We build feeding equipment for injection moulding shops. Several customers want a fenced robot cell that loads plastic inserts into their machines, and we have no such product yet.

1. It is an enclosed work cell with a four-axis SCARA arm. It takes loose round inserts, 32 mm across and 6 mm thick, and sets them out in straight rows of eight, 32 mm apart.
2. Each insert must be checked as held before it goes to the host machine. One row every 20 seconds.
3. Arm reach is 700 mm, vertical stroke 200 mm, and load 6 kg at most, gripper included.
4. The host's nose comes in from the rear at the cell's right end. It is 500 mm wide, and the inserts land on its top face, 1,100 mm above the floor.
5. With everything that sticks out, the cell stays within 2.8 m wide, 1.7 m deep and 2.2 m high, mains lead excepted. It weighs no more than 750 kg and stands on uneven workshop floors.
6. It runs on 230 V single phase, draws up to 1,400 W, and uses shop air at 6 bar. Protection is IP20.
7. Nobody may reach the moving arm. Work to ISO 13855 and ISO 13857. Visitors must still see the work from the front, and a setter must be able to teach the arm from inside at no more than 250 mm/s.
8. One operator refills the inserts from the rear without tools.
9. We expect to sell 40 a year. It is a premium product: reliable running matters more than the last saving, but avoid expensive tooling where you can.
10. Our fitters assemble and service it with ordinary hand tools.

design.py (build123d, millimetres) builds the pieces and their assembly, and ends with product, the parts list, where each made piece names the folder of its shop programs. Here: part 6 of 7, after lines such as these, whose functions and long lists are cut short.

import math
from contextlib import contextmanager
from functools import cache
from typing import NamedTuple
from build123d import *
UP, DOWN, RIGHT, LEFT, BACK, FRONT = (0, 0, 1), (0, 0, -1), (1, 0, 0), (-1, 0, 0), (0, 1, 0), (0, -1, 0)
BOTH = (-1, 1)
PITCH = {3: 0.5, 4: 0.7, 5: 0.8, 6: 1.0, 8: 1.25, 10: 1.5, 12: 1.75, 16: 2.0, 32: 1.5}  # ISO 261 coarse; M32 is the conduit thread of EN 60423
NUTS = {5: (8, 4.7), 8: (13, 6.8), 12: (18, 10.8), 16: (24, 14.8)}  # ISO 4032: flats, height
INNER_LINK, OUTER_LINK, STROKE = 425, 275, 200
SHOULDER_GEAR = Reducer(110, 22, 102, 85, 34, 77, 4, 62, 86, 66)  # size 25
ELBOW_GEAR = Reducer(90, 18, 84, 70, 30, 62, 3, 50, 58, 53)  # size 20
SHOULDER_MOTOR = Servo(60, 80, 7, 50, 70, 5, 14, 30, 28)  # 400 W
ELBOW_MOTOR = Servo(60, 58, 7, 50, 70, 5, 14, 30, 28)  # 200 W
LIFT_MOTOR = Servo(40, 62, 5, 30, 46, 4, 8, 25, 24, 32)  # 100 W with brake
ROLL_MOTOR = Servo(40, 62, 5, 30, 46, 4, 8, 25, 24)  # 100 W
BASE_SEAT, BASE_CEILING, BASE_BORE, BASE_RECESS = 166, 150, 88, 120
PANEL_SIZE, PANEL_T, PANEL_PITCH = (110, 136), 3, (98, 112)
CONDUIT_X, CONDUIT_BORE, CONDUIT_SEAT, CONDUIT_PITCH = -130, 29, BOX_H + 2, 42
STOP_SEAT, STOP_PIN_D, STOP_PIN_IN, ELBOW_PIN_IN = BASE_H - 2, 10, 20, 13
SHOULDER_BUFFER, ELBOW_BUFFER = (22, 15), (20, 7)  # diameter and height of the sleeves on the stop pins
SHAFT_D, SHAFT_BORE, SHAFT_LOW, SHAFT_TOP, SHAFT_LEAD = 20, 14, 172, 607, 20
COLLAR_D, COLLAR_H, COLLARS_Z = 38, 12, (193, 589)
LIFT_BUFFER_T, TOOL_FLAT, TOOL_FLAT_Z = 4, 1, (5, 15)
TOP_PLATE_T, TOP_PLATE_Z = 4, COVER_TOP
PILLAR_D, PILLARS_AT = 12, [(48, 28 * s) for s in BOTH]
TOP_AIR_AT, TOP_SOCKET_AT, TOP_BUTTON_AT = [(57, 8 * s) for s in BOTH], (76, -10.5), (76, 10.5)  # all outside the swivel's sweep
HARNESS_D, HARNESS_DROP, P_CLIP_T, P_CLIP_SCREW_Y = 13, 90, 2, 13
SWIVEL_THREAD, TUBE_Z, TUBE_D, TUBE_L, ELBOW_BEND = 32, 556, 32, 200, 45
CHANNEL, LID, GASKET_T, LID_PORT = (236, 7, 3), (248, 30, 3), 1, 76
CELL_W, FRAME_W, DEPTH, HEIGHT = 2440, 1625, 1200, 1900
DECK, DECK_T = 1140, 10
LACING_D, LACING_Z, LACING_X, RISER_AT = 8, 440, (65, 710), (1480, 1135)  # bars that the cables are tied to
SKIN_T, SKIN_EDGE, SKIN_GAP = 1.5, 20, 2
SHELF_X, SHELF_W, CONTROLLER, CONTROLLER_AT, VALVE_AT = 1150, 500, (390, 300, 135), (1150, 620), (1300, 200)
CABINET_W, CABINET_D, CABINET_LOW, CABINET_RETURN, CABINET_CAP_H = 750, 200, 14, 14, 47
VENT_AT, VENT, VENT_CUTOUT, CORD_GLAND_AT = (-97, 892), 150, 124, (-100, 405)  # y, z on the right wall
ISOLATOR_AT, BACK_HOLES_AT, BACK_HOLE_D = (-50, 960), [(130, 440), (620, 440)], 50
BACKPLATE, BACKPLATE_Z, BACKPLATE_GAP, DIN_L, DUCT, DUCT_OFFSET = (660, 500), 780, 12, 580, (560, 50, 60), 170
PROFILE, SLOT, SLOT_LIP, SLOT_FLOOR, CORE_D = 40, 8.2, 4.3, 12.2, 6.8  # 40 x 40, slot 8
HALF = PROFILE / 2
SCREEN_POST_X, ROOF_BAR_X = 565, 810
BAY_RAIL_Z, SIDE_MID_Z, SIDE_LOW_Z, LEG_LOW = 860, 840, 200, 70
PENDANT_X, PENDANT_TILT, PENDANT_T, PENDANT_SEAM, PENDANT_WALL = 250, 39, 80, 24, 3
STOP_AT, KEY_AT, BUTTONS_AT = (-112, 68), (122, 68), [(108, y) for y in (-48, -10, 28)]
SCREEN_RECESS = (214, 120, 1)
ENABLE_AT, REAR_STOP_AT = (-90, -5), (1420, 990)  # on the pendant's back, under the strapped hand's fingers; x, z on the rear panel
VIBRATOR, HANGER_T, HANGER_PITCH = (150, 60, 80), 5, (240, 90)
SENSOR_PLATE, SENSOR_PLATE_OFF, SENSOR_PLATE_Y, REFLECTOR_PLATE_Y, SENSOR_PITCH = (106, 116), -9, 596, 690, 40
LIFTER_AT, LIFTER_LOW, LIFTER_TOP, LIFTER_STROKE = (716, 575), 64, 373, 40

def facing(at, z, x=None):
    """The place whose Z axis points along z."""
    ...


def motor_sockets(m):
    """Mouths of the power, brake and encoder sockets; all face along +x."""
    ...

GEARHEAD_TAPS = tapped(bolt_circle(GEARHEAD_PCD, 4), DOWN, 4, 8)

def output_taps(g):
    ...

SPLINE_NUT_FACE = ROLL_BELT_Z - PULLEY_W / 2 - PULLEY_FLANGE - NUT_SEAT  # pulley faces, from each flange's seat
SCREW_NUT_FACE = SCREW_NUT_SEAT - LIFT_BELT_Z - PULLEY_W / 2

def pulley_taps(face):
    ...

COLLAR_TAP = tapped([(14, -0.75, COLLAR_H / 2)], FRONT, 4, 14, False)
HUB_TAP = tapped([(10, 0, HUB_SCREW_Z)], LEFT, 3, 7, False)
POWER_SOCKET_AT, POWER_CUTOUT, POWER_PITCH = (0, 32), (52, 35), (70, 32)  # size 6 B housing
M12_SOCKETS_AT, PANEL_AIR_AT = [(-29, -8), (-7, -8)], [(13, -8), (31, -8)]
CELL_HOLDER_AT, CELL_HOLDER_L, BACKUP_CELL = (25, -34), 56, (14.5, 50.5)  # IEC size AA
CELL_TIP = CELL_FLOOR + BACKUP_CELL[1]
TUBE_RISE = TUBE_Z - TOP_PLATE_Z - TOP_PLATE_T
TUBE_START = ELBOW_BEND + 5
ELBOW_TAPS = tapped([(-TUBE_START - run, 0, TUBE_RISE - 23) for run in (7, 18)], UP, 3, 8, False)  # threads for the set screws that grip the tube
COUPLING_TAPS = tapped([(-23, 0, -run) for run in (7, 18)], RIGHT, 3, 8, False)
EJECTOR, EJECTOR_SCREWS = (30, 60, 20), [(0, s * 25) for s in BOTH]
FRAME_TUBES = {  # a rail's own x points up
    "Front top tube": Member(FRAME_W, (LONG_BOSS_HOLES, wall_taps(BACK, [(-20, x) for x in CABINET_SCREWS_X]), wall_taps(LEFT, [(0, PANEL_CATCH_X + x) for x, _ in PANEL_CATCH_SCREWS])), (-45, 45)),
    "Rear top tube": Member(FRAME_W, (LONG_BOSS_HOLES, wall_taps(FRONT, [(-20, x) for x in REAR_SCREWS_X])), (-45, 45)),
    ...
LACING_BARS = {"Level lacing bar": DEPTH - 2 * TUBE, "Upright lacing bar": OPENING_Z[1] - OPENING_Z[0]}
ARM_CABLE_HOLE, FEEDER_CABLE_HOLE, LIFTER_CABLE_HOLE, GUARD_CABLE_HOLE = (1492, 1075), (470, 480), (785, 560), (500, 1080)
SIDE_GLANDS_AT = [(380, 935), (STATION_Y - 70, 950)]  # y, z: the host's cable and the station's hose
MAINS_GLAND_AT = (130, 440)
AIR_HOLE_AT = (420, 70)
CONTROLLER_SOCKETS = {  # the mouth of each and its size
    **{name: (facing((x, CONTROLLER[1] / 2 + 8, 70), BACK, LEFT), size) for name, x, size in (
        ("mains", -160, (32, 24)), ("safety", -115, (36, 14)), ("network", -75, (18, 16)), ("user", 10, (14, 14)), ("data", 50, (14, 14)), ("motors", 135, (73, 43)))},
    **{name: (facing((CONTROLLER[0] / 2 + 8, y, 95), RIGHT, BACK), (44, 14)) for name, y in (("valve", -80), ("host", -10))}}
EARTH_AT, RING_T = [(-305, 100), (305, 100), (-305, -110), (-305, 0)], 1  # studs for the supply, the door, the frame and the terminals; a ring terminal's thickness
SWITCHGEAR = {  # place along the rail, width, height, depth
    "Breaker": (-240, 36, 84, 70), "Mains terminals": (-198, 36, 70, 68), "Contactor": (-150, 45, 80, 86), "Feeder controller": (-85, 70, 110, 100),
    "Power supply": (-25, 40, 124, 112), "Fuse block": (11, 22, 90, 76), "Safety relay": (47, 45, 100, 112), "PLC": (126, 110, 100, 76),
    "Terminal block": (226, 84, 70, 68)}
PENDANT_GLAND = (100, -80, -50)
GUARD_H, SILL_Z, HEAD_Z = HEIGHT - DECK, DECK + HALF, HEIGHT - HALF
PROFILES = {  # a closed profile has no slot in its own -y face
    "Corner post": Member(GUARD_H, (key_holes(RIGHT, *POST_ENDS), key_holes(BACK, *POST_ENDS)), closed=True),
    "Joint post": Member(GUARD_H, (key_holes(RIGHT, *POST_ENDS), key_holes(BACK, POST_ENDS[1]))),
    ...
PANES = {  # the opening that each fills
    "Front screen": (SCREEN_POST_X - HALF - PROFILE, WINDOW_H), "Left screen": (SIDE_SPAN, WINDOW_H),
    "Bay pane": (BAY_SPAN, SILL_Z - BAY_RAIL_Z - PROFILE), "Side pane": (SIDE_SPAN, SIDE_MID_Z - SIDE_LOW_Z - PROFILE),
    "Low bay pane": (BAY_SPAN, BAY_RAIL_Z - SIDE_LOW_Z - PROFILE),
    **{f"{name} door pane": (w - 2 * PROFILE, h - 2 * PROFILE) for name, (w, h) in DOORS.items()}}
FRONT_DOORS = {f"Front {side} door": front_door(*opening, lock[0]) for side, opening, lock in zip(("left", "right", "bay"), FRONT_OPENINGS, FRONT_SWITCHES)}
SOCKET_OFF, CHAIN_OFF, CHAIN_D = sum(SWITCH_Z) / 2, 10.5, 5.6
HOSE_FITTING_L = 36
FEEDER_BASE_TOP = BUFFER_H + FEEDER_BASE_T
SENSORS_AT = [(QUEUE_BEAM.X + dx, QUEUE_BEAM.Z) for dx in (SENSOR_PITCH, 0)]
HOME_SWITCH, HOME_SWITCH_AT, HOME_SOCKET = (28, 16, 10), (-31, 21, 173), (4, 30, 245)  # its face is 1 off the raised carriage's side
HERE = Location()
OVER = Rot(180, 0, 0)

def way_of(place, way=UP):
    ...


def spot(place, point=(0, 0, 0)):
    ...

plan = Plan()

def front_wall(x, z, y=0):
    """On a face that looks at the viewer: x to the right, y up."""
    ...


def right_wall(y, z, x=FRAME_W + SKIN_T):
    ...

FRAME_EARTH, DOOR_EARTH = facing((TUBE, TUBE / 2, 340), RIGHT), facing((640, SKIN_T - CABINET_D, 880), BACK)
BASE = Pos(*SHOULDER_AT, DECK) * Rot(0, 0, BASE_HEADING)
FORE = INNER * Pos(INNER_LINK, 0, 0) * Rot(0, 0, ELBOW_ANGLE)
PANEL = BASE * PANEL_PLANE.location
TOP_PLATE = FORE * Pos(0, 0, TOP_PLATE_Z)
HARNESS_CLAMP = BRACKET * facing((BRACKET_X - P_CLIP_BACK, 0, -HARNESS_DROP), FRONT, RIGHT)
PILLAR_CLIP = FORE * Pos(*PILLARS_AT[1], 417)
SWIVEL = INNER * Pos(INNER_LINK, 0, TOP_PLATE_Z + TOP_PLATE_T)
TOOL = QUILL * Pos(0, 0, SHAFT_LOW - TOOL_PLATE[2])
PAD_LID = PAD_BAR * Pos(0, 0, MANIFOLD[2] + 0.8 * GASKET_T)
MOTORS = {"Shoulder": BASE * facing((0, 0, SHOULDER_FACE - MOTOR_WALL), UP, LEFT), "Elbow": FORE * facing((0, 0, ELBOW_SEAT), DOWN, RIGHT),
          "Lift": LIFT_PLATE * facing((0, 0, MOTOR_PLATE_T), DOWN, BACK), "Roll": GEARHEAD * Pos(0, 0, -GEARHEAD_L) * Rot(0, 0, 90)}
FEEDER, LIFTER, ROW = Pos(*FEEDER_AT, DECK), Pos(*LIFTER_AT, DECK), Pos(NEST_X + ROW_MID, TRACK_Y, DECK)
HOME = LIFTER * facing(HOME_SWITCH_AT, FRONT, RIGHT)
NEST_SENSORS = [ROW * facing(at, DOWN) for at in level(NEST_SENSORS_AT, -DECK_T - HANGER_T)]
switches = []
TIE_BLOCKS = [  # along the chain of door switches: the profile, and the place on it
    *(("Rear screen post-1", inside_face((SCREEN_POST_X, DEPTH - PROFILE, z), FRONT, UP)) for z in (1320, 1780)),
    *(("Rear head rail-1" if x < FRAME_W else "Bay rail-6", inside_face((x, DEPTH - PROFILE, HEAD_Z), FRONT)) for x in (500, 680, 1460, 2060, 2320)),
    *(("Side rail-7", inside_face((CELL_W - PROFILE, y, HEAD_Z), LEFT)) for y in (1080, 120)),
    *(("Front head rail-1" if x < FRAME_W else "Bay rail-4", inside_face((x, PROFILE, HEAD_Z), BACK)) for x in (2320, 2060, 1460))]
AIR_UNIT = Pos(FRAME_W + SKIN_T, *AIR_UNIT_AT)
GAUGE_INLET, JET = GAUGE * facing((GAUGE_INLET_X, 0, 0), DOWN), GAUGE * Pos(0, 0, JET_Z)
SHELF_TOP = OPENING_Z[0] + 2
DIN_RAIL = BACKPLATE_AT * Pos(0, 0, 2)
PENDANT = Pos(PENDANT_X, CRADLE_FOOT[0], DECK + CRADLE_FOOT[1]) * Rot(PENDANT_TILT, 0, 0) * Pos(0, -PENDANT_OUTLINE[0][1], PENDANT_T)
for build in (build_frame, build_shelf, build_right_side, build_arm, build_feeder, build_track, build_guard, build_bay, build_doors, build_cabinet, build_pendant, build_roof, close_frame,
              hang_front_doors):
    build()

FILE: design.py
# ---------------------------------------------------------------- wiring and air lines
# Rails:   230 V 10 A: inlet cable, Isolator, Breaker, Mains terminals; on to the Arm controller, the Power supply and, by the Contactor, the Feeder controller.
#          24 V 5 A: Power supply, to the Fuse block only. Its four 2 A channels feed the Safety relay with Contactor and guard locks (RELAY24V),
#          the relay's contact for the lifter (LIFTER24V), the PLC with its outputs (PLC24V), and pendant and sensors (+24V).
#          5 V 0.7 A: Arm controller, by the data cable to the Encoder board, which fuses it; the 3.6 V Backup cell keeps the turn counters.
# Motors:  shoulder 2.6 A, elbow 1.6 A, lift and roll 1.1 A, and the lift's brake (24 V 0.3 A): the Arm controller's drives, "Motor cable", "Arm", "Forearm".
#          Feeder magnet and Nest vibrator: Feeder controller, "Power cables". Lifter: its own driver, fed by the Safety relay and told by the PLC, "Field".
# Inputs:  encoders: Encoder board, "Arm signals", Arm controller. Track and nest sensors and pendant keys: PLC, "Field" and "Pendant".
#          Home switch: the lifter's driver, "Home lead".
# Stop:    either mushroom or an open door opens the Safety relay. It drops the Contactor and the lifter's supply at
#          once and calls for a braked stop of the arm (HALT1, HALT2: safe stop 1); 0.5 s later it takes the drives' torque off.
# Guard:   locks and Door sensor are safe nodes on one AS-i line (ASI, and AUX for the solenoids, 1.2 A), so the Safety relay reads each by
#          itself. The cell runs only while the feeder door is shut and each of the eight locks holds its door's key.
# Locks:   springs keep the three front doors and the five framed doors locked. The red button asks for access (ACCESS); the Safety relay stops
#          the arm, and releases the locks only 2 s after the torque is off.
# Zone:    the Arm controller's safely monitored zone keeps arm and tool, braking included, 120 mm behind the front doors (ISO 13857, slots to 20 mm).
# Screens: each encoder cable's drain (SCREEN) runs from the motor's frame pin through the inline plug to the Encoder board, and from there by the
#          board's four screws and the data socket's shell to the earthed base and the data cable's screen.
# Set-up:  with the key switch turned, the Safety relay takes both channels of the three-position Enabling switch in place of the doors, and has
#          the Arm controller watch a safe 250 mm/s (SLOW1, SLOW2). Let go or pressed through, the switch stops the cell as a mushroom does.
# Earth:   the inlet cable's goes straight to its stud on the Backplate; Mains terminals, cabinet door and frame each have a lead from a stud of
#          their own, and each unit a wire of its own from the Mains terminals.
# Air:     Air unit, Valve block, through the arm to the Ejector; a second hose feeds the station's gauge, whose back pressure the block reports.
CUT_LENGTHS = {  # the free length of each run, in the order in which they are laid
    "Forearm": [135, 150, 155, 130, 120, 110, 41, 41, 115], "Arm": [32, 511, 640, 41, 175, 205, 90, 76, 170, 180, 140, 140, 140, 175, 85, 175, 81],
    "Tool leads": [60], "Button leads": [75], "Panel leads": [85, 85], "User leads": [95], "Shoulder power": [220],
    "Shoulder encoder": [185], "Data link": [55], "Cell leads": [85], "Tool hose": [845], "Vacuum hose 1": [51], "Vacuum hose 2": [51], "Motor cable": [500, 422, 455],
    "Arm signals": [422, 255, 560, 180, 600, 170, 1130, 200], "Valve cable": [345], "Air supply": [730], "Setter hose": [945, 255],
    "Host interface": [835, 195, 540, 300, 230], "Mains inlet": [300, 270, 764, 675, 120, 150], "Switch link": [195], "Cabinet 230 V": [150, 145, 65, 130, 190],
    "Breaker link": [130], "Feeder link": [125], "Earth bond": [185], "Door bond": [330], "Frame bond": [380],
    "Cabinet 24 V": [195, 135, 79, 135, 36, 138, 36, 120, 60, 130, 210], "Power cables": [547, 150, 245, 1310, 880, 555, 950],
    "Field": [526, 150, 100, 115, 225, 182, 463, 590, 660, 1050, 1030, 645, 240, 240, 995, 505, 720, 452, 360, 1060, 461, 140, 58], "Home lead": [140],
    "Door link 1": [240, 235], "Door link 2": [130], "Door link 3": [112, 255], "Door link 4": [206, 261, 120, 256], "Door link 5": [130],
    "Door link 6": [256, 120, 261, 206], "Door link 7": [255, 112], "Door link 8": [130],
    "Pendant": [455, 405, 16, 16, 16, 16, 16, 555, 685, 825, 730, 135, 28, 65, 75, 235, 125, 70, 60, 75, 205]}
CORE_COLOURS = ("brown", "blue", "black", "white", "grey", "pink", "violet", "red", "orange", "green", "yellow", "turquoise")
harnesses = []


class Harness:
    """An end looks along the z of its place, with its pins along x; a hold lies along the z of its place."""

    def __init__(self, name, after):
        self.data, self.pins = {"name": name, "after": after, "ends": {}, "holds": {}, "runs": [], "wires": [], "cables": []}, {}
        self.lengths = iter(CUT_LENGTHS.get(name, ()))
        harnesses.append(self.data)

    def end(self, key, on, by, place, **more):
        self.data["ends"][key] = {**({"on": on} if on else {}), "by": by, "at": spot(place), "along" if by == "strip" else "out": way_of(place), "row": way_of(place, RIGHT), **more}

    def board(self, ref, **more):
        self.data["ends"][ref] = {"board": "Encoder board-1", "ref": ref, "keyed": "numbered sleeves", **more}

    def hold(self, key, place, **how):
        self.data["holds"][key] = {"at": spot(place), "along": way_of(place), **how}

    def run(self, start, stop, *points, **how):
        self.data["runs"].append({"via": [start, next(self.lengths, 0), *points, stop], **how})

    def pin(self, end, net, shared=False):
        nets = self.pins.setdefault(end, [])
        if not (shared and net in nets):
            nets.append(net)
        return str(nets.index(net) + 1 if shared else len(nets))

    def wires(self, size, amps, nets, *ends, shared=False):
        """Each net goes from end to end in turn; shared: its wires at one end lie in one terminal."""
        for k, net in enumerate(nets.split()):
            for a, b in zip(ends, ends[1:]):
                self.data["wires"].append([net, f"{a}.{self.pin(a, net, shared)}", f"{b}.{self.pin(b, net, shared)}", f"{size} {colour_of(net, k)}", NET_AMPS.get(net, amps)])

    def cable(self, kind, d, a, b, nets="", amps=0.1):
        cores = [[net, self.pin(a, net), self.pin(b, net), colour_of(net, k), NET_AMPS.get(net, amps)] for k, net in enumerate(nets.split())]
        self.data["cables"].append({"kind": kind, "d": d, "from": a, "to": b, **({"cores": cores} if cores else {})})

    def in_duct(self, start, side, depth, way, drops, lead=()):
        """From start along a duct (side 1 is the upper one; way 1 is to the right), with a drop to the terminals of each unit in turn."""
        for unit in drops:
            x = SWITCHGEAR[unit][0]
            fork, opening = DIN_RAIL * facing((x - 28 * way, side * DUCT_OFFSET, depth), RIGHT), spot(DIN_RAIL, (x, side * (DUCT_OFFSET - 34), depth))
            self.end(unit, f"{unit}-1", "ferrule", terminals(unit, side, depth), pitch=3.5)
            if unit == drops[-1]:
                self.run(start, unit, *lead, spot(fork), opening)
            else:
                self.hold(f"at {unit}", fork)
                self.run(start, f"at {unit}", *lead, **({"cover": "ties"} if unit == drops[0] else {"in": f"Wire duct-{1 + (side > 0)}"}))
                start, lead = f"at {unit}", ()
                self.run(start, unit, opening)


def colour_of(net, k):
    return "green-yellow" if net == "PE" else "blue" if net == "0V" else CORE_COLOURS[k % len(CORE_COLOURS)]


def terminals(unit, side, depth):
    x, _, h, _ = SWITCHGEAR[unit]
    return DIN_RAIL * facing((x, side * h / 2, depth), (0, side, 0), RIGHT)


def controller_socket(name):
    return Pos(*CONTROLLER_AT, SHELF_TOP) * CONTROLLER_SOCKETS[name][0]


SERVOS = {"Shoulder": (SHOULDER_MOTOR, 2.6), "Elbow": (ELBOW_MOTOR, 1.6), "Lift": (LIFT_MOTOR, 1.1), "Roll": (ROLL_MOTOR, 1.1)}
NET_AMPS = {"PE": 0, "SCREEN": 0, "AUX+": 1.2, "AUX-": 1.2, **{f"{phase}{k}": amps for k, (_, amps) in enumerate(SERVOS.values(), 1) for phase in "UVW"}}
MOTOR_NETS, BRAKE_NETS, BUTTON_NETS, USER_NETS = "U{0} V{0} W{0} PE", "BRAKE BRAKE0V", "BRAKE24V RELEASE", "USER24V USER0V IN1 IN2"
ENCODER_SUPPLY, ENCODER_PAIR = "ENC5V 0V", "D{0}+ D{0}-"
ENCODER_NETS, DATA_NETS = f"{ENCODER_SUPPLY} {ENCODER_PAIR} BACKUP SCREEN", "+5V 0V " + " ".join(ENCODER_PAIR.format(k) for k in range(1, 5))
FOREARM_AXES = list(enumerate(SERVOS, 1))[1:]
INLINE_PLUGS = {  # kind, the two harnesses that it joins, and the place, looking along the second
    "motors": ("Micro-Fit 2x7", "Arm", "Forearm", FORE * facing((104, 21, 458), LEFT, UP)),
    "encoders": ("DF11 2x9", "Arm", "Forearm", FORE * facing((104, 34, 458), LEFT, UP)),
    "tools": ("Micro-Fit 2x3", "Arm", "Tool leads", FORE * facing((88, -36, 428), UP, RIGHT)),
    "release": ("Micro-Fit 2x1", "Arm", "Button leads", FORE * facing((72, -34, 428), UP, RIGHT)),
    "drives": ("Micro-Fit 2x8", "Arm", "Panel leads", BASE * facing((-100, -42, 116), LEFT, UP)),
    "user": ("Micro-Fit 2x3", "Arm", "User leads", BASE * facing((-100, -43, 90), LEFT, UP)),
    "shoulder": ("Micro-Fit 2x2", "Shoulder power", "Panel leads", BASE * facing((-112, 40, 124), LEFT, UP))}
SMALL_HOSE, LARGE_HOSE, FINE_WIRE, PHASE_WIRE = ("black PU hose 4x2.5", 4), ("black PU hose 8x5", 8), "AWG26 PTFE", "AWG22 PTFE 600 V"
MOTOR_CABLE, ENCODER_CABLE = ("4x0.34 PTFE 600 V robot cable", 4.2), ("6x0.08 twisted-pair screened robot cable", 4.3)
SIGNAL_PAIR = ("2x0.14 PTFE robot cable", 2.5)


def motor_plug(h, axis, socket, by, **more):
    piece = "stator" if socket == "power" else socket
    h.end(f"{axis} {socket}", f"{axis} {piece}-1", by, MOTORS[axis] * facing(motor_sockets(SERVOS[axis][0])[socket], RIGHT, BACK if axis == "Elbow" else UP), keyed="numbered sleeves", **more)
    return f"{axis} {socket}"


def inline_plug(h, key, **more):
    by, first, second, place = INLINE_PLUGS[key]
    body, after = ("frame", "@connector panel") if second in ("Panel leads", "User leads") else ("forearm", "@top plate")
    place, other = (place * OVER, second) if h.data["name"] == first else (place, first)
    h.end(key, None, by, place, body=body, mates=f"{other}.{key}", after=after, **more)


def in_forearm(*points):
    return [spot(FORE, p) for p in points]


def wire_forearm():
    """Its tails turn forward over the roll motor, clear of the arm harness's loop; both plugs lie just under the opening."""
    h = Harness("Forearm", "Pillar clip-1")
    h.hold("pillar", PILLAR_CLIP * facing((0, PILLAR_D / 2 + 12.5, 0), RIGHT), tie="Pillar clip-1")
    for key in ("motors", "encoders"):
        inline_plug(h, key)
        h.run(key, "pillar", *in_forearm((48, 43, 463), (22, 45, 440)))
    for k, axis in FOREARM_AXES:
        way, lead = (UP, [spot(FORE, p) for p in ((84, 42, 398), (66, 30, 378), (50, 8, 374))]) if axis == "Elbow" else (way_of(FORE, LEFT), [])
        power, encoder = (motor_plug(h, axis, socket, by, exit=way) for socket, by in (("power", "Micro-Fit 2x2"), ("encoder", "Micro-Fit 2x3")))
        h.run("pillar", power, *lead)
        h.run("pillar", encoder, *lead)
        h.cable(*MOTOR_CABLE, "motors", power, MOTOR_NETS.format(k))
        h.cable(*ENCODER_CABLE, "encoders", encoder, ENCODER_NETS.format(k))
    h.run("pillar", motor_plug(h, "Lift", "brake", "Micro-Fit 2x1", exit=way_of(FORE, LEFT)))
    h.cable("2x0.14 robot cable", 3, "motors", "Lift brake", BRAKE_NETS, 0.3)


def wire_arm():
    """Thin robot cables cross the elbow down its axis and on in a hanging loop round the back of its motor: 340 mm below the swivel share the turn.
    They are threaded through swivel, tube and conduit and tested on the bench, end in keyed plugs, and go on with the top plate."""
    def behind_panel(at, depth):
        return PANEL * facing((*at, PANEL_T - depth), DOWN, RIGHT)

    def under_top(at, depth):
        return TOP_PLATE * facing((*at, TOP_PLATE_T - depth), DOWN, BACK)

    def in_base(*points):
        """A loop that lets the connector panel come right out."""
        return [spot(BASE, p) for p in points]

    h = Harness("Arm", "Harness clamp-1")
    for key in ("motors", "encoders", "tools", "release", "drives", "user"):
        inline_plug(h, key)
    h.hold("base", BASE * Pos(CONDUIT_X, 0, BASE_CEILING))
    h.hold("flange", BASE * Pos(CONDUIT_X, 0, CONDUIT_SEAT + 18), by="Conduit flange-1", after="@top plate")
    h.hold("coupling", SWIVEL * facing((-TUBE_START - TUBE_L - 12, 0, TUBE_RISE), RIGHT), by="Conduit coupling-1")
    h.hold("clamp", HARNESS_CLAMP * OVER, by="Harness clamp-1")
    h.hold("fork", FORE * facing((34, 10, 408), (1, -0.9, 0.7)))
    loop = in_forearm((2, -22, 445), (-4, -50, 385), (-24, -50, 342), (-48, -28, 332), (-56, 2, 348), (-42, 22, 382))
    h.run("base", "flange")
    h.run("flange", "coupling", (1532, 828, 1470), (1556, 795, 1600), (1615, 725, 1682), cover="conduit 29")
    h.run("coupling", "clamp", *(spot(SWIVEL, p) for p in ((-ELBOW_BEND, 0, TUBE_RISE), (-15, 0, TUBE_RISE - 15), (0, 0, 4))), *loop)
    h.run("clamp", "fork")
    h.run("fork", "motors", *in_forearm((54, -10, 430), (76, -20, 452), (114, -18, 458), (132, 4, 458)))
    h.run("fork", "encoders", *in_forearm((54, -12, 428), (76, -26, 450), (118, -22, 458), (138, 10, 458)), cover="ties")
    h.run("fork", "tools", *in_forearm((56, -14, 408), (76, -34, 402)))
    h.run("fork", "release", *in_forearm((54, -12, 408), (66, -28, 402)))
    h.run("base", "drives", *in_base((-112, -6, 122), (-72, -12, 116), (-66, -36, 116)))
    h.run("base", "user", *in_base((-112, -8, 108), (-70, -16, 90), (-66, -38, 90)))
    for k, _ in FOREARM_AXES:
        h.board(f"J{k + 1}")
        h.run("base", f"J{k + 1}", *in_base((-100, 42 - 11 * k, 100)))
        h.cable("4x0.25 PTFE 600 V robot cable", 3.6, "drives", "motors", MOTOR_NETS.format(k))
        h.cable("6x0.08 twisted-pair screened PTFE robot cable", 3.4, f"J{k + 1}", "encoders", ENCODER_NETS.format(k))
    h.cable(*SIGNAL_PAIR, "drives", "motors", BRAKE_NETS, 0.3)
    h.cable("4x0.14 PTFE robot cable", 2.9, "user", "tools", USER_NETS, 0.2)
    h.cable(*SIGNAL_PAIR, "drives", "release", BUTTON_NETS, 0.2)
    for k, (low, high) in enumerate(zip(PANEL_AIR_AT, TOP_AIR_AT), 1):
        h.end(f"air {k}", f"Air bulkhead-{k + 2}", "fitting", behind_panel(low, 12))
        h.end(f"air top {k}", f"Air bulkhead-{k}", "fitting", under_top(high, 12))
        h.run("base", f"air {k}", *in_base((-98, -low[0], 92)))
        h.run("fork", f"air top {k}")
        h.cable(*SMALL_HOSE, f"air {k}", f"air top {k}")

    for name, plug, piece, place, nets, after in (("Tool leads", "tools", "Signal socket-1", under_top(TOP_SOCKET_AT, 10), USER_NETS, "Swivel socket-1"),
                                                  ("Button leads", "release", "Brake button-1", under_top(TOP_BUTTON_AT, 16), BUTTON_NETS, "Swivel socket-1"),
                                                  ("User leads", "user", "Signal socket-3", behind_panel(M12_SOCKETS_AT[1], 10), USER_NETS, "Cell cap-1")):
        h = Harness(name, after)
        h.end("unit", piece, "lead", place, pitch=2)
        inline_plug(h, plug, fitted_in_place=True)  # the leads' crimp contacts snap into it on the bench, once the locknut is on
        h.run("unit", plug)
        h.wires(FINE_WIRE, 0.2, nets, "unit", plug)

    h = Harness("Panel leads", "Cell cap-1")
    h.end("power", "Motor socket-1", "ferrule", behind_panel(POWER_SOCKET_AT, 8), pitch=2.5)
    for key in ("drives", "shoulder"):
        inline_plug(h, key)
        h.run("power", key)
    h.wires(PHASE_WIRE, 0, MOTOR_NETS.format(1), "power", "shoulder")
    for k, _ in FOREARM_AXES:
        h.wires(PHASE_WIRE, 0, MOTOR_NETS.format(k), "power", "drives")
    h.wires(FINE_WIRE, 0.3, BRAKE_NETS, "power", "drives")
    h.wires(FINE_WIRE, 0.2, BUTTON_NETS, "power", "drives")

    h = Harness("Shoulder power", "@top plate")
    inline_plug(h, "shoulder")
    plug = motor_plug(h, "Shoulder", "power", "Micro-Fit 2x2")
    h.run("shoulder", plug, *in_base((-66, 38, 112), (-76, 38, 86), (-114, 34, 84), (-122, 12, 90), (-95, 0, 94)))
    h.cable(*MOTOR_CABLE, "shoulder", plug, MOTOR_NETS.format(1))

    h = Harness("Shoulder encoder", "@top plate")
    h.board("J2")
    plug = motor_plug(h, "Shoulder", "encoder", "Micro-Fit 2x3")
    h.run("J2", plug, *in_base((-140, 40, 85), (-158, 20, 100), (-135, 0, 68)))
    h.cable(*ENCODER_CABLE, "J2", plug, ENCODER_NETS.format(1))

    h = Harness("Data link", "Cell cap-1")
    h.board("J1")
    h.end("data", "Signal socket-2", "lead", behind_panel(M12_SOCKETS_AT[0], 10), pitch=1.1)
    h.run("J1", "data", *in_base((-152, 20, 66)), cover="twisted")
    h.wires(FINE_WIRE, 0.5, f"{DATA_NETS} SCREEN", "J1", "data")

    h = Harness("Cell leads", "Cell cap-1")
    h.board("J6")
    h.end("cell", "Cell holder-1", "solder", behind_panel(CELL_HOLDER_AT, CELL_HOLDER_L), pitch=6)
    h.run("J6", "cell", *in_base((-135, -10, 66), (-112, -18, 58)), cover="twisted")
    h.wires(FINE_WIRE, 0.001, "CELL 0V", "J6", "cell")

    h = Harness("Tool hose", "Ejector-1")
    h.end("arm", "Air bulkhead-1", "fitting", TOP_PLATE * Pos(*TOP_AIR_AT[0], TOP_PLATE_T + 13), after="@tool")
    h.end("ejector", "Ejector-1", "fitting", TOOL)
    h.run("arm", "ejector", *(spot(FORE, p) for p in ((90, -8, 600), (170, -4, 680), (250, 0, 665), (OUTER_LINK, 0, SHAFT_TOP), (OUTER_LINK, 0, SHAFT_LOW + 20))))
    h.cable("clear PU hose 4x2.5", 4, "arm", "ejector")
    for k, side in enumerate(BOTH, 1):
        h = Harness(f"Vacuum hose {k}", "@tool head")
        h.end("ejector", "Ejector-1", "fitting", TOOL * facing((side * EJECTOR[0] / 2, 0, -14), (side, 0, 0)))
        h.end("lid", f"Air elbow-{k}", "fitting", PAD_LID * facing((side * (LID_PORT - 12), 0, LID[2] + 14), (-side, 0, 0)))
        h.run("ejector", "lid")
        h.cable(*SMALL_HOSE, "ejector", "lid")


def wire_controller():
    def up_the_riser(h, dx, dy):
        for key, z in (("low", 480), ("high", 900)):
            h.hold(key, Pos(RISER_AT[0] + dx, RISER_AT[1] + dy, z), tie="Upright lacing bar-1")
        h.run("low", "high")

    x, y = ARM_CABLE_HOLE
    valve = Pos(*VALVE_AT, SHELF_TOP)
    h = Harness("Motor cable", "@tool")
    h.end("controller", "Arm controller-1", "heavy-duty", controller_socket("motors"), amps=10)
    h.end("arm", "Motor socket-1", "heavy-duty", PANEL * Pos(*POWER_SOCKET_AT, PANEL_T + 26), amps=10, fitted_in_place=True)
    h.run("controller", "low", (1390, 1040, 290))
    up_the_riser(h, 11, 0)
    h.run("high", "arm", (x + 8, y + 15, DECK), (x + 28, y - 20, DECK + 95))
    h.cable("20x0.5 screened 600 V cable", 13, "controller", "arm", " ".join(MOTOR_NETS.format(k) for k in range(1, 5)) + " BRAKE BRAKE0V BRAKE24V RELEASE", 0.3)

    h = Harness("Arm signals", "@tool")
    h.hold("deck", Pos(x, y - 15, DECK - DECK_T))
    up_the_riser(h, -11, 0)
    h.run("high", "deck")
    for k, (name, by, kind, d, nets) in enumerate((("data", "M12 12", "10x0.25 twisted-pair screened cable", 7, DATA_NETS), ("user", "M12 4", "4x0.25 cable", 4.5, USER_NETS))):
        h.end(name, "Arm controller-1", by, controller_socket(name))
        h.end(f"arm {name}", f"Signal socket-{k + 2}", by, PANEL * Pos(*M12_SOCKETS_AT[k], PANEL_T + 12))
        h.run(name, "low", (1310 - 30 * k, 1050 + 20 * k, 300))
        h.run("deck", f"arm {name}")
        h.cable(kind, d, name, f"arm {name}", nets, 0.4)
    h.end("valve", "Valve block-1", "fitting", valve * Pos(0, 0, 60))
    h.end("arm air", "Air bulkhead-3", "fitting", PANEL * Pos(*PANEL_AIR_AT[0], PANEL_T + 13))
    h.run("valve", "low", (1300, 330, 345), (1300, 620, 332), (1380, 1000, 345))
    h.run("deck", "arm air")
    h.cable(*SMALL_HOSE, "valve", "arm air")

    h = Harness("Valve cable", "@tool")
    h.end("controller", "Arm controller-1", "pluggable 3.81 4", controller_socket("valve"))
    h.end("valve", "Valve block-1", "M8 4", valve * facing((20, 18, 45), BACK))
    h.run("controller", "valve", (1400, 470, 280), (1335, 340, 245))
    h.cable("4x0.25 cable", 4.5, "controller", "valve", "USER24V VALVE USER0V GAUGE")

    h = Harness("Air supply", "Left plinth-1")
    h.end("regulator", "Air unit-1", "fitting", AIR_UNIT * facing((56, 67, 0), BACK))
    h.end("valve", "Valve block-1", "fitting", valve * facing((35, 0, 48), RIGHT))
    h.run("regulator", "valve", (1698, 425, 205), (1695, 425, 120), (1633, *AIR_HOLE_AT), (1540, 380, 85), (1470, 270, 200))
    h.cable(*LARGE_HOSE, "regulator", "valve")

    h = Harness("Setter hose", "@tool")
    h.end("valve", "Valve block-1", "fitting", valve * Pos(22, 0, 60))
    h.end("setter", "Hose fitting-1", "fitting", GAUGE_INLET * Pos(0, 0, HOSE_FITTING_L))
    h.hold("gland", right_wall(*SIDE_GLANDS_AT[1]) * Pos(0, 0, 10), by="Gland-2")
    h.run("valve", "gland", (1380, 340, 600), (1500, 520, 900))
    h.run("gland", "setter", (1715, 570, 953), (1764, 595, 985), (1754, 615, 1035))
    h.cable("light grey PU hose 8x5", 8, "valve", "setter")

    h = Harness("Host interface", "@tool")
    h.end("controller", "Arm controller-1", "pluggable 3.81 9", controller_socket("host"), fitted_in_place=True)
    h.hold("gland", right_wall(*SIDE_GLANDS_AT[0]) * Pos(0, 0, 10), by="Gland-1")
    h.hold("knot", facing((1748, 380, 830), DOWN))
    h.run("controller", "gland", (1460, 570, 420), (1510, 410, 840))
    h.run("gland", "knot", (1715, 380, 925))
    for k, (tip, *points) in enumerate(HOST_TAILS, 1):
        h.end(f"host {k}", None, "open", facing(tip, tuple(Vector(points[-1]) - Vector(tip))))
        h.run("knot", f"host {k}", *points)
        h.cable("3x0.14 cable", 3.3, "controller", f"host {k}", f"HOST{k}A HOST{k}B HOST{k}C", 0.05)


HOST_TAILS = [  # the tip of each, and its way from the knot; they hang coiled until the moulding machine is connected
    [(1689, 392, 619), (1715, 372, 725), (1668, 368, 686), (1648, 368, 722), (1672, 372, 778), (1718, 382, 804), (1738, 392, 765), (1708, 392, 672)],
    [(1700, 356, 690), (1779, 376, 770), (1757, 370, 700), (1720, 362, 635), (1698, 356, 655)],
    [(1652, 404, 635), (1724, 402, 733), (1685, 404, 672)]]
ENABLE_NETS = "EN11 EN12 EN21 EN22"
CORD_KNOT = (358, 795)  # x, z of the tape that binds the pendant cord's coil
CORD_MARKER = (812, -185, 362)  # its wrap-round cable marker
CORD_TURNS = [  # x, z of each turn, and of the tail
    [(391, 669), (364, 581), (315, 561), (277, 669), (308, 757)], [(425, 715), (415, 600), (330, 540), (243, 610), (262, 740)],
    [(431, 709), (432, 611), (403, 512), (343, 484), (255, 550), (224, 659), (269, 767)], [(435, 738), (492, 611), (550, 454), (637, 363), (735, 341)]]

def wire_cabinet():
    def bar_tie(h, key, bar, y, dx, dz):
        h.hold(key, facing((LACING_X[bar] + dx, y, LACING_Z + dz), BACK), tie=f"Level lacing bar-{bar + 1}")

    def earth_stud(h, k):
        h.end("stud", f"Earth stud-{k}", "ring M5", DIN_RAIL * facing((*EARTH_AT[k - 1], NUTS[5][1]), FRONT, UP))

    def on_plate(*points):
        return [spot(DIN_RAIL, p) for p in points]

    ready, (left, right) = "Isolator knob-1", BACK_HOLES_AT
    h = Harness("Mains inlet", "@rear panel")
    h.end("supply", None, "open", Pos(MAINS_GLAND_AT[0], DEPTH + 110, 200))
    h.end("switch", "Isolator-1", "ferrule", facing((24, ISOLATOR_AT[0], ISOLATOR_AT[1] - 23), DOWN, BACK), pitch=10)
    h.hold("gland", facing((MAINS_GLAND_AT[0], DEPTH + 10, MAINS_GLAND_AT[1]), FRONT), by="Gland-4")
    bar_tie(h, "rear", 0, 960, 8, 0)
    bar_tie(h, "front", 0, 200, 8, 0)
    for a, b in (("supply", "gland"), ("gland", "rear"), ("rear", "front")):
        h.run(a, b)
    h.end("strip", None, "strip", Pos(24, ISOLATOR_AT[0], 820))
    earth_stud(h, 1)
    h.run("front", "strip", (left[0] - 12, 0, left[1] - 6), (60, -70, 500), (24, -52, 700))
    h.run("strip", "switch")
    h.run("strip", "stud", (40, -60, 866), (62, -45, 832))
    h.cable("3x1.5 mains cable", 8, "supply", "strip", "L0 N0 PE", 7)
    h.wires("1.5 mm2", 7, "L0 N0", "strip", "switch", shared=True)
    h.wires("1.5 mm2", 0, "PE", "strip", "stud", shared=True)

    h = Harness("Switch link", ready)
    h.end("switch", "Isolator-1", "ferrule", facing((SKIN_T + 45, ISOLATOR_AT[0] + 10, ISOLATOR_AT[1] - 5), RIGHT, UP), pitch=10)
    h.in_duct("switch", 1, 18, 1, ["Breaker"])
    h.wires("1.5 mm2", 7, "L1 N1", "switch", "Breaker")
    h = Harness("Cabinet 230 V", ready)
    h.end("Mains terminals", "Mains terminals-1", "ferrule", terminals("Mains terminals", 1, 18), pitch=3.5)
    h.in_duct("Mains terminals", 1, 18, 1, ["Contactor", "Feeder controller", "Power supply"], on_plate((SWITCHGEAR["Mains terminals"][0], DUCT_OFFSET - 34, 18)))
    h.wires("1.5 mm2", 2, "L N", "Mains terminals", "Contactor", "Power supply", shared=True)
    for unit in ("Feeder controller", "Power supply"):
        h.wires("1.5 mm2", 0, "PE", "Mains terminals", unit)
    for name, a, b, nets, amps in (("Breaker link", "Breaker", "Mains terminals", "L N", 7), ("Feeder link", "Contactor", "Feeder controller", "L2 N2", 1)):
        h = Harness(name, ready)
        for unit in (a, b):
            h.end(unit, f"{unit}-1", "ferrule", terminals(unit, -1, 28), pitch=6)
        h.run(a, b, *on_plate(((SWITCHGEAR[a][0] + SWITCHGEAR[b][0]) / 2, -95, 28)))
        h.wires("1.5 mm2", amps, nets, a, b)
    h = Harness("Earth bond", ready)
    h.end("terminals", "Mains terminals-1", "ferrule", terminals("Mains terminals", -1, 12))
    earth_stud(h, 4)
    h.run("terminals", "stud", *on_plate((-250, -85, 10)))
    h.wires("2.5 mm2", 0, "PE", "terminals", "stud")
    for name, stud, boss_copy, place, out, points in (
            ("Door bond", 2, len(plan.places["Weld boss"]), DOOR_EARTH, DOWN, [(690, -60, 790), (665, -150, 790)]),
            ("Frame bond", 3, 1, FRAME_EARTH, UP, [(70, -26, 540), (120, -25, 440), (130, 0, 425), (110, 35, 400)])):
        h = Harness(name, "Pivot screw-2")
        earth_stud(h, stud)
        h.end("boss", f"Weld boss-{boss_copy}", "ring M6", facing(spot(place, (0, 0, BACKPLATE_GAP)), out, way_of(place)))
        h.run("stud", "boss", *points)
        h.wires("2.5 mm2 flex", 0, "PE", "stud", "boss")

    h = Harness("Cabinet 24 V", ready)
    h.end("Terminal block", "Terminal block-1", "ferrule", terminals("Terminal block", 1, 44), pitch=3.5)
    x = SWITCHGEAR["Terminal block"][0]
    h.in_duct("Terminal block", 1, 44, -1, ["PLC", "Safety relay", "Fuse block", "Power supply", "Feeder controller", "Contactor"], on_plate((x, DUCT_OFFSET - 34, 44), (x - 28, DUCT_OFFSET, 44)))
    h.wires("0.75 mm2", 3, "SUPPLY24V 0V", "Power supply", "Fuse block", shared=True)
    h.wires("0.75 mm2", 3, "0V", "Fuse block", "Safety relay", "PLC", "Terminal block", shared=True)
    for net, unit, amps in (("RELAY24V", "Safety relay", 1.8), ("LIFTER24V", "Safety relay", 1.3), ("PLC24V", "PLC", 0.5), ("+24V", "Terminal block", 0.5)):
        h.wires("0.75 mm2", amps, net, "Fuse block", unit)
    h.wires("0.75 mm2", 0.02, "SAFE ACCESS", "Safety relay", "PLC")
    h.cable("12x0.14 cable", 5.8, "Safety relay", "Terminal block", f"STOP11 STOP13 STOP21 STOP23 {ENABLE_NETS} KEY1 KEY2 RESET")
    h.cable("2x0.25 cable", 4, "Safety relay", "Contactor", "COIL+ COIL-", 0.2)
    h.cable("2x0.25 cable", 4, "PLC", "Feeder controller", "RUN+ RUN-", 0.02)
    h.cable("12x0.14 twisted-pair cable", 6, "PLC", "Terminal block", "BUSA BUSB KEY1 RESET HALT START FULL JAM LAST FIRST GATE READY", 0.02)

    h = Harness("Power cables", ready)
    bar_tie(h, "bar", 0, 280, 0, 10)
    bar_tie(h, "crossing", 1, 760, 0, -8)
    h.in_duct("bar", -1, 44, 1, ["Mains terminals", "Feeder controller"], [(left[0] + 6, 0, left[1] + 8), (110, -55, 500), (62, -60, 565), (95, -60, 608)])
    h.end("magnet", "Feeder magnet-1", "lead", FEEDER * facing((15, -31, FEEDER_BASE_TOP + 50), FRONT))
    h.end("controller", "Arm controller-1", "C13", controller_socket("mains"))
    h.run("bar", "magnet", (200, 440, 620), (460, 485, 1050), (462, 488, DECK + 10), (400, 600, 1235), (340, 700, 1240))
    h.run("bar", "crossing", (380, 520, 400))
    h.run("crossing", "controller", (800, 950, 370), (950, 930, 280))
    h.end("vibrator", "Nest vibrator-1", "lead", ROW * facing((0, VIBRATOR[1] / 2 - 5, -VIBRATOR[2] / 2), BACK))
    h.run("crossing", "vibrator", (760, 850, 425), (850, 890, 620), (960, 760, 1060))
    h.cable("3x1.5 mains cable", 7.5, "Mains terminals", "controller", "L N PE", 5)
    h.cable("3x0.75 mains cable", 6, "Feeder controller", "magnet", "MAGNET1 MAGNET2 PE", 1)
    h.cable("3x0.75 mains cable", 6, "Feeder controller", "vibrator", "NEST1 NEST2 PE")

    h = Harness("Field", ready)
    for key, y, dz in (("front", 220, 13), ("middle", 400, 13), ("rear", 860, 10)):
        bar_tie(h, key, 1, y, 0, dz)
    h.in_duct("front", -1, 24, -1, ["Terminal block", "PLC", "Safety relay"], [(right[0], 0, right[1]), (650, -75, 470), (712, -55, 555), (665, -40, 608)])
    h.end("PLC", "PLC-1", "RJ45", terminals("PLC", -1, 24))
    h.run("front", "middle")
    h.run("middle", "rear", cover="ties")
    for name, by, x in (("safety", "pluggable 3.81 8", 980), ("network", "RJ45", 1010)):
        h.end(name, "Arm controller-1", by, controller_socket(name))
        h.run("rear", name, (820, x + 10, 400), (x, x - 40, 290))
    h.cable("8x0.25 cable", 6, "Safety relay", "safety", "STO11 STO12 STO21 STO22 HALT1 HALT2 SLOW1 SLOW2")
    h.cable("Cat6", 5.5, "PLC", "network")
    for k, (x, z) in enumerate(SENSORS_AT, 1):
        h.end(f"sensor {k}", f"Track sensor-{k}", "lead", front_wall(x, z, SENSOR_PLATE_Y - 25))
        h.run("middle", f"sensor {k}", (600, 470 + 10 * k, 720), (480, 460 + 10 * k, 1080), (480, 460 + 10 * k, DECK + 20), (x - 50, 500 + 10 * k, z - 28))
        h.cable("3x0.25 cable", 4.5, "Terminal block", f"sensor {k}", "+24V 0V " + ("JAM", "FULL")[k - 1], 0.05)
    h.hold("nest", ROW * Pos(0, 0, -230))
    h.run("middle", "nest", (830, 560, 600))
    for k, (place, net) in enumerate(zip(NEST_SENSORS, ("LAST", "FIRST")), 1):
        h.end(f"nest {k}", f"Nest sensor-{k}", "lead", place * Pos(0, 0, 22))
        h.run("nest", f"nest {k}")
        h.cable("3x0.25 cable", 4.5, "Terminal block", f"nest {k}", f"+24V 0V {net}", 0.05)
    h.end("stop", "Stop switch-2", "solder", front_wall(*REAR_STOP_AT, DEPTH + SKIN_T - 24), pitch=3.5)
    h.hold("riser", Pos(RISER_AT[0], RISER_AT[1] - 7, 690), tie="Upright lacing bar-1")
    h.run("rear", "riser", (900, 1020, 470), (1400, 1090, 540))
    h.run("riser", "stop", (1440, 1040, 800), (REAR_STOP_AT[0], 1010, 940))
    h.cable("4x0.25 cable", 4.5, "Terminal block", "stop", "STOP12 STOP13 STOP22 STOP23", 0.05)
    x, y = LIFTER_CABLE_HOLE
    h.end("lifter power", "Lifter body-1", "screw", LIFTER * facing((21, 0, LIFTER_TOP - 8), (1, 0, -0.5), BACK), fitted_in_place=True)
    h.end("lifter control", "Lifter body-1", "screw", LIFTER * facing((26, 0, 268), (1, 0, -1), BACK), fitted_in_place=True)
    h.hold("lifter", Pos(x, y, DECK - 70))
    h.run("middle", "lifter", (760, 540, 620))
    h.run("lifter", "lifter power", (x + 4, y - 2, DECK), (x - 5, y, DECK + 200), (x - 2, y + 8, DECK + 320), cover="conduit 14")
    h.run("lifter", "lifter control", (x - 14, y + 6, DECK), (x - 24, y + 12, DECK + 200), cover="grey spiral")
    h.cable("2x0.5 cable", 5, "Safety relay", "lifter power", "SAFE24V 0V", 1.3)
    h.cable("2x0.25 cable", 4, "Terminal block", "lifter control", "GATE READY", 0.02)
    wire_door_switches(h)

    h = Harness("Home lead", "@escapement")
    h.end("switch", "Home switch-1", "lead", HOME * facing((-4.5, 4, -HOME_SWITCH[2]), DOWN))
    h.end("driver", "Lifter body-1", "M8 3", LIFTER * facing(HOME_SOCKET, BACK))
    h.run("switch", "driver")
    h.cable("3x0.14 cable", 3.3, "switch", "driver", "HOME24V HOME0V HOME", 0.02)


def wire_door_switches(h):
    """One cable from the cabinet to the first switch, and one from each switch to the next; they dip under the roof's cross rails."""
    off = (CHAIN_OFF + SOCKET_OFF) / 2

    def dip(x, y=DEPTH - PROFILE - off):
        return [(x + s * HALF, y, HEAD_Z - HALF - 6) for s in BOTH]

    chain = [(8, (1, 2, 3), ()), (3, (4,), dip(ROOF_BAR_X)), (4, (), ()), (5, (5,), dip(FRAME_W - HALF)), (6, (6, 7, 8), ()), (7, (), ()), (2, (9, 10, 11), ()),
             (1, (12,), ()), (0, (), ())]
    source, start, here, lead = "Safety relay", "rear", HERE, [(600, 1040, 660), (*GUARD_CABLE_HOLE, DECK - 40), (*GUARD_CABLE_HOLE, DECK + 10)]
    for n, (k, ties, last_points) in enumerate(chain, 1):
        for tie in ties:
            here = TIE_BLOCKS[tie - 1][1] * facing((0, 0, CHAIN_OFF), RIGHT)
            h.hold(f"tie {tie}", here, tie=f"Tie block-{tie}")
            h.run(start, f"tie {tie}", *(dip(FRAME_W - HALF, PROFILE + off)[::-1] if tie == len(TIE_BLOCKS) else lead))
            start, lead = f"tie {tie}", ()
        name, sockets = switches[k]
        inlet, here = sorted(sockets, key=lambda socket: (socket.position - here.position).length)
        h.end("switch", name, "M8 4", inlet)
        h.run(start, "switch", *last_points)
        h.cable("4x0.5 cable", CHAIN_D, source, "switch", "ASI+ ASI- AUX+ AUX-", 0.4)
        if n < len(chain):
            h, source, start = Harness(f"Door link {n}", f"Tie block-{len(TIE_BLOCKS)}"), "from", "from"
            h.end("from", name, "M8 4", here)


def wire_pendant():
    h = Harness("Pendant", "Hand strap-1")
    h.end("terminals", "Terminal block-1", "ferrule", terminals("Terminal block", -1, 48), pitch=3.5, after="@pendant")
    h.end("strip", None, "strip", PENDANT * Pos(PENDANT_GLAND) * facing((0, 18, 0), BACK))
    h.hold("cabinet", right_wall(*CORD_GLAND_AT, CABINET_W + 10), by="Gland-3", after="@pendant")
    h.hold("pendant", PENDANT * Pos(PENDANT_GLAND) * facing((0, -10, 0), FRONT), by="Pendant gland-1")
    h.hold("fork", PENDANT * facing((70, -15, -60), BACK))
    h.run("terminals", "cabinet", (601, -66, 620), (625, -90, 460))
    layers = [-CABINET_D - 56 + 9 * k for k in range(len(CORD_TURNS))]
    wraps = [facing((CORD_KNOT[0] + 16 * (k == 0), y, CORD_KNOT[1]), (1, 0, -0.3) if k else (0.1, 0, -1)) for k, y in enumerate(layers)]
    wraps.append(facing(CORD_MARKER, (1, 1, 0.6)))
    h.run("pendant", "tape 0", (CORD_KNOT[0], layers[0], DECK - 60))
    for k, wrap in enumerate(wraps):
        h.hold(f"tape {k}", wrap * Pos(0, 0, -8))
        h.hold(f"turn {k}", wrap * Pos(0, 0, 8))
        h.run(f"tape {k}", f"turn {k}", cover="tape")
    for k, (y, turn) in enumerate(zip(layers, CORD_TURNS)):
        h.run(f"turn {k}", f"tape {k + 1}", *((x, y + 4, z) for x, z in turn))
    h.run(f"turn {len(layers)}", "cabinet", (818, -120, 396))
    h.run("pendant", "strip")
    h.run("strip", "fork")
    h.cable("18x0.14 screened cable", 8, "terminals", "strip", f"+24V 0V BUSA BUSB STOP11 STOP12 STOP21 STOP22 KEY1 KEY2 RESET HALT START {ENABLE_NETS}")
    h.end("screen", "Touch panel-1", "pluggable 3.81 4", PENDANT * facing((20, 10, -20 - SCREEN_RECESS[2]), DOWN, RIGHT))
    h.run("fork", "screen", cover="twisted")
    h.wires("0.14 mm2", 0.2, "+24V 0V BUSA BUSB", "strip", "screen", shared=True)
    for piece, at, nets in zip(("Stop switch", "Key switch", "Yellow button", "Red button", "Green button"), (STOP_AT, KEY_AT, *BUTTONS_AT),
                               ("STOP11 STOP12 STOP21 STOP22", "+24V KEY1 KEY2", "+24V RESET", "+24V HALT", "+24V START")):
        h.end(piece, f"{piece}-1", "solder", PENDANT * facing((*at, -24), DOWN, RIGHT), pitch=3.5)
        h.run("fork", piece, cover="twisted")
        h.wires("0.14 mm2", 0.05, nets, "strip", piece, shared=True)
    h.end("enable", "Enabling switch-1", "solder", PENDANT * Pos(*ENABLE_AT, 24 - PENDANT_T), pitch=3.5)
    h.run("fork", "enable", spot(PENDANT, (0, 30, -55)), spot(PENDANT, (-70, 8, -36)), cover="twisted")
    h.wires("0.14 mm2", 0.05, ENABLE_NETS, "strip", "enable", shared=True)


for wire in (wire_forearm, wire_arm, wire_controller, wire_cabinet, wire_pendant):
    wire()


# ---------------------------------------------------------------- the pieces
def made(material, finish, *names):
    return {name: {"folder": name.lower().replace(" ", "_"), "material": material, "finish": finish} for name in names}


def thread(d, start, end, male=False, pitch=None):
    return {"male": male, "d": d, "pitch": pitch or PITCH[d], "from": start, "to": end}


def stem(d, z0, z1, male=True, pitch=None):
    return [thread(d, (0, 0, z0), (0, 0, z1), male, pitch)]


def threads_of(*drillings):
    return [thread(h.tap, p, tuple(Vector(p) + Vector(h.along) * h.thread)) for h in drillings for p in h.mouths]


def bought(name, material, finish, grams, threads=None, **more):
    return {"bought": name, "material": material, "finish": finish, "grams": grams, **({"threads": threads} if threads else {}), **more}


def servo_pieces(axis, name, grams, keyed=False):
    return {f"{axis} stator": bought(name, "steel", "black paint", grams[0]), f"{axis} encoder": bought(name, "PA6-GF30", "black plastic", grams[2]),
            f"{axis} rotor": bought(name, "steel", "steel", grams[1], stem(5, 30, 18, False) if keyed else None),
            **({f"{axis} shaft seal": bought(name, "rubber FKM", "black rubber", 4)} if keyed else {})}


def reducer_pieces(axis, g, name, grams):
    parts = ("flexspline", "crossed rollers", "circular spline", "wave generator")
    return {f"{axis} {part}": bought(name, "steel", "steel", n, threads_of(output_taps(g)) if part == "circular spline" else None) for part, n in zip(parts, grams)}


FINE = {10: 1, 12: 1, 16: 1.5, 22: 1.5, 32: 1.5}
ARM_WHITE = "#f1eff0 paint"
LIFT_SERVO = "AC servo motor 200 V 100 W 0.32 N m with absolute encoder and 24 V holding brake"
ROLL_SERVO = "AC servo motor 200 V 100 W 0.32 N m with absolute encoder and planetary gearbox 5:1"
BALL_SCREW, BALL_SPLINE = "ball screw spline shaft 20 x 20 with rotary screw nut", "rotary ball spline nut 20 with support bearing"
DOOR_SWITCH = "guard-locking tongue safety switch 1000 N, spring-locked, solenoid release 24 V 0.11 A, release dial, AS-i Safety node for door and lock"
FRONT_CATCH = "pedestal magnet catch 20 N"
HINGE, SWIVEL_FITTING = "profile hinge 40, die-cast", "swivel conduit elbow with metal thread M32"
CELL_HOLDER = "panel-mount holder for an AA cell, with screw cap"
LIFTER_UNIT = "electric slide 24 V 30 W with lead screw, stepper motor and driver with push mode, 40 stroke"
PIECES = {
    **made("stainless steel 304", "stainless steel", *FRAME_TUBES, *LACING_BARS, "Deck", "Deck boss", "Foot plate", "Keeper", "Rear panel", "Left panel", "Right panel",
           "Front plinth", "Plinth corner", "Rear plinth", "Side plinth", "Left plinth", "Cradle pin", "Track bed", "Bed end", "Track slide", "Side plate", "Outer fence", "Inner fence",
           "Service panel", "Latch cam", "Cabinet shell", "Cabinet floor", "Cabinet shoe", "Cabinet cap", "Cabinet header", "Cabinet door", "Pendant cradle", "Cradle bar", "Reflector plate",
           "Bowl floor", "Bowl cone", "Bowl wall", "Bowl track", "Bowl wiper", "Chute", "Long chute leg", "Short chute leg", "Sensor plate", "Gate finger", "Gauge spring"),
    **made("stainless steel 420", "stainless steel", "Gauge anvil"),
    **made("stainless steel 430", "stainless steel", "Panel strike"),
    **made("mild steel S235", "zinc steel", "Vibrator hanger", "Lift motor plate", "Roll motor plate", "Top plate", "Connector panel"),
    **made("mild steel S235", "black paint", "Feeder base", "Spring block", "Cross arm", "Striker", "Switch bracket"),
    **made("galvanised steel DX51D", "zinc steel", "Controller shelf", "Backplate", "Board shelf", "Cable bracket"),
    **made("mild steel S235", "blackened steel", "Leaf clamp"),
    **made("spring steel", "blackened steel", "Feeder leaf"),
    **made("aluminium 6063-T6", "aluminium", *PROFILES, "Hinge bar"),
    **made("aluminium 6063-T6", "black paint", "Door stiffener"),
    **made("brass C360", "brass", "Gauge plunger"),
    **made("PA6", "black plastic", "Cable tube"),
    **made("aluminium 5052-H32", "aluminium", "Roof sheet", "Roof pan", "Joining plate", "Joining strap"),
    **made("aluminium 5052-H32", ARM_WHITE, "Joint cap"),
    **made("aluminium 6061-T6", "aluminium", "Motor flange", "Nut plate", "Lift nut pulley", "Roll nut pulley", "Pillar", "Tool clamp", "Tool plate", "Tool post",
           "Key post", "Stop sleeve", "Pad manifold", "Manifold lid", "Nest rail", "Station plate", "Gauge stand", "Gauge barrel", "Slide block", "Lifter foot", "Lifter cheek", "Lifter stop"),
    **made("aluminium A356", ARM_WHITE, "Arm base", "Inner arm", "Forearm chassis"),
    **made("PA12", ARM_WHITE, "Forearm cover"),
    **made("PA12", "#6c7585 paint", "Pendant front", "Pendant back"),
    **made("acrylic", "#3a060e plastic", "Front screen", "Left screen", "Feeder door"),
    **made("acrylic", "#640914 plastic", "Rear screen"),
    **made("PA12", "light grey plastic", "Chute shoe"),
    **made("PC", "clear", *(name for name in PANES if name.endswith("pane")), *FRONT_DOORS),
    **made("rubber NBR", "black rubber", "Manifold gasket"),
    **made("FR4", "green plastic", "Encoder board"),
    **servo_pieces("Shoulder", "AC servo motor 200 V 400 W 1.27 N m with absolute encoder and oil seal", (900, 330, 70), True),
    **servo_pieces("Elbow", "AC servo motor 200 V 200 W 0.64 N m with absolute encoder and oil seal", (610, 220, 70), True),
    **servo_pieces("Lift", LIFT_SERVO, (330, 100, 40)),
    **servo_pieces("Roll", ROLL_SERVO, (330, 90, 40)),
    **reducer_pieces("Shoulder", SHOULDER_GEAR, "strain wave reducer size 25, 50:1, with crossed roller bearing", (620, 50, 470, 190)),
    **reducer_pieces("Elbow", ELBOW_GEAR, "strain wave reducer size 20, 50:1, with crossed roller bearing", (350, 35, 280, 130)),
    "Lift brake": bought(LIFT_SERVO, "steel", "black paint", 210),
    "Roll gear case": bought(ROLL_SERVO, "steel", "steel", 270, threads_of(GEARHEAD_TAPS)),
    "Roll planet carrier": bought(ROLL_SERVO, "steel", "steel", 90),
    "Quill": bought(BALL_SCREW, "steel", "steel", 520),
    "Screw nut": bought(BALL_SCREW, "steel", "steel", 400, threads_of(pulley_taps(SCREW_NUT_FACE))),
    "Screw nut bearing": bought(BALL_SCREW, "steel", "steel", 180),
    "Spline nut": bought(BALL_SPLINE, "steel", "steel", 480, threads_of(pulley_taps(SPLINE_NUT_FACE))),
    "Spline nut bearing": bought(BALL_SPLINE, "steel", "steel", 180),
    "Stop collar": bought("clamp collar 20 x 38 x 12", "steel", "steel", 70, threads_of(COLLAR_TAP)),
    **{f"{axis} buffer": bought(f"polyurethane buffer ring {bore} x {d} x {h}, 90 Shore A", "TPU", "black rubber", grams)
       for axis, bore, (d, h), grams in (("Shoulder", STOP_PIN_D, SHOULDER_BUFFER, 5), ("Elbow", STOP_PIN_D, ELBOW_BUFFER, 2), ("Lift", SHAFT_D, (COLLAR_D, LIFT_BUFFER_T), 4))},
    "Lift motor pulley": bought("toothed pulley HTD 22-5M, bore 8 with keyway", "aluminium", "aluminium", 35, threads_of(HUB_TAP)),
    "Roll motor pulley": bought("toothed pulley HTD 16-5M, bore 10 with keyway", "aluminium", "aluminium", 18, threads_of(HUB_TAP)),
    "Lift belt": bought("toothed belt HTD 375-5M-10", "rubber", "black rubber", 14),
    "Roll belt": bought("toothed belt HTD 520-5M-12", "rubber", "black rubber", 23),
    "Swivel socket": bought(SWIVEL_FITTING, "aluminium", "black paint", 42, stem(32, 0, -10, pitch=1.5)),
    "Swivel elbow": bought(SWIVEL_FITTING, "PA6", "black plastic", 120, threads_of(ELBOW_TAPS)),
    "Conduit coupling": bought("conduit coupling NW29 to tube 32", "PA6", "black plastic", 45, threads_of(COUPLING_TAPS)),
    "Conduit flange": bought("conduit flange NW29", "PA6", "black plastic", 25),
    "Motor socket": bought("heavy-duty socket 6 B, 24 crimp contacts and earth, 250 V 10 A", "aluminium", "grey paint", 130),
    "Signal socket": bought("M12 panel socket 30 V 1.5 A, screened, with leads", "brass", "chrome", 18, stem(12, 0, -10, pitch=1)),
    "Air bulkhead": bought("push-in bulkhead union for 4 mm hose", "brass", "chrome", 14, stem(10, 0, -12, pitch=1)),
    "Brake button": bought("push button 12 mm 24 V 1 A, with leads", "brass", "chrome", 12, stem(12, 0, -12, pitch=1)),
    "Cell holder": bought(CELL_HOLDER, "PA6", "black plastic", 12, stem(22, 0, -12, pitch=1.5) + stem(16, 3, CELL_TIP, False, 1)),
    "Cell cap": bought(CELL_HOLDER, "PA6", "black plastic", 4, stem(16, 3, CELL_TIP, pitch=1)),
    "Backup cell": bought("primary lithium cell ER14505 (AA) 3.6 V 2.6 Ah", "steel", "grey plastic", 18),
    "Harness clamp": bought(f"rubber-lined P-clip {HARNESS_D}", "steel", "black rubber", 5),
    "Suction pad": bought("suction pad 19 with M5 stem", "rubber NBR", "black rubber", 5, stem(5, 0, -5)),
    "Ejector": bought("vacuum ejector, 0.7 nozzle, two ports", "PBT-GF30", "dark grey plastic", 45),
    "Air elbow": bought("push-in elbow M5 for 4 mm hose", "brass", "chrome", 6, stem(5, 0, -3)),
    "Machine foot": bought("levelling foot M16 x 110, 10 kN", "steel", "zinc steel", 520, stem(16, 36, 135)),
    "Bay foot": bought("levelling foot M12 with pad", "steel", "zinc steel", 170, stem(12, 40, LEG_LOW + 30)),
    "Bay foot pad": bought("levelling foot M12 with pad", "PA6", "#e8401c plastic", 18),
    "Cable bush": bought("cable bush 50", "PA6", "black plastic", 7),
    "Large cable bush": bought("cable bush 80", "PA6", "black plastic", 12),
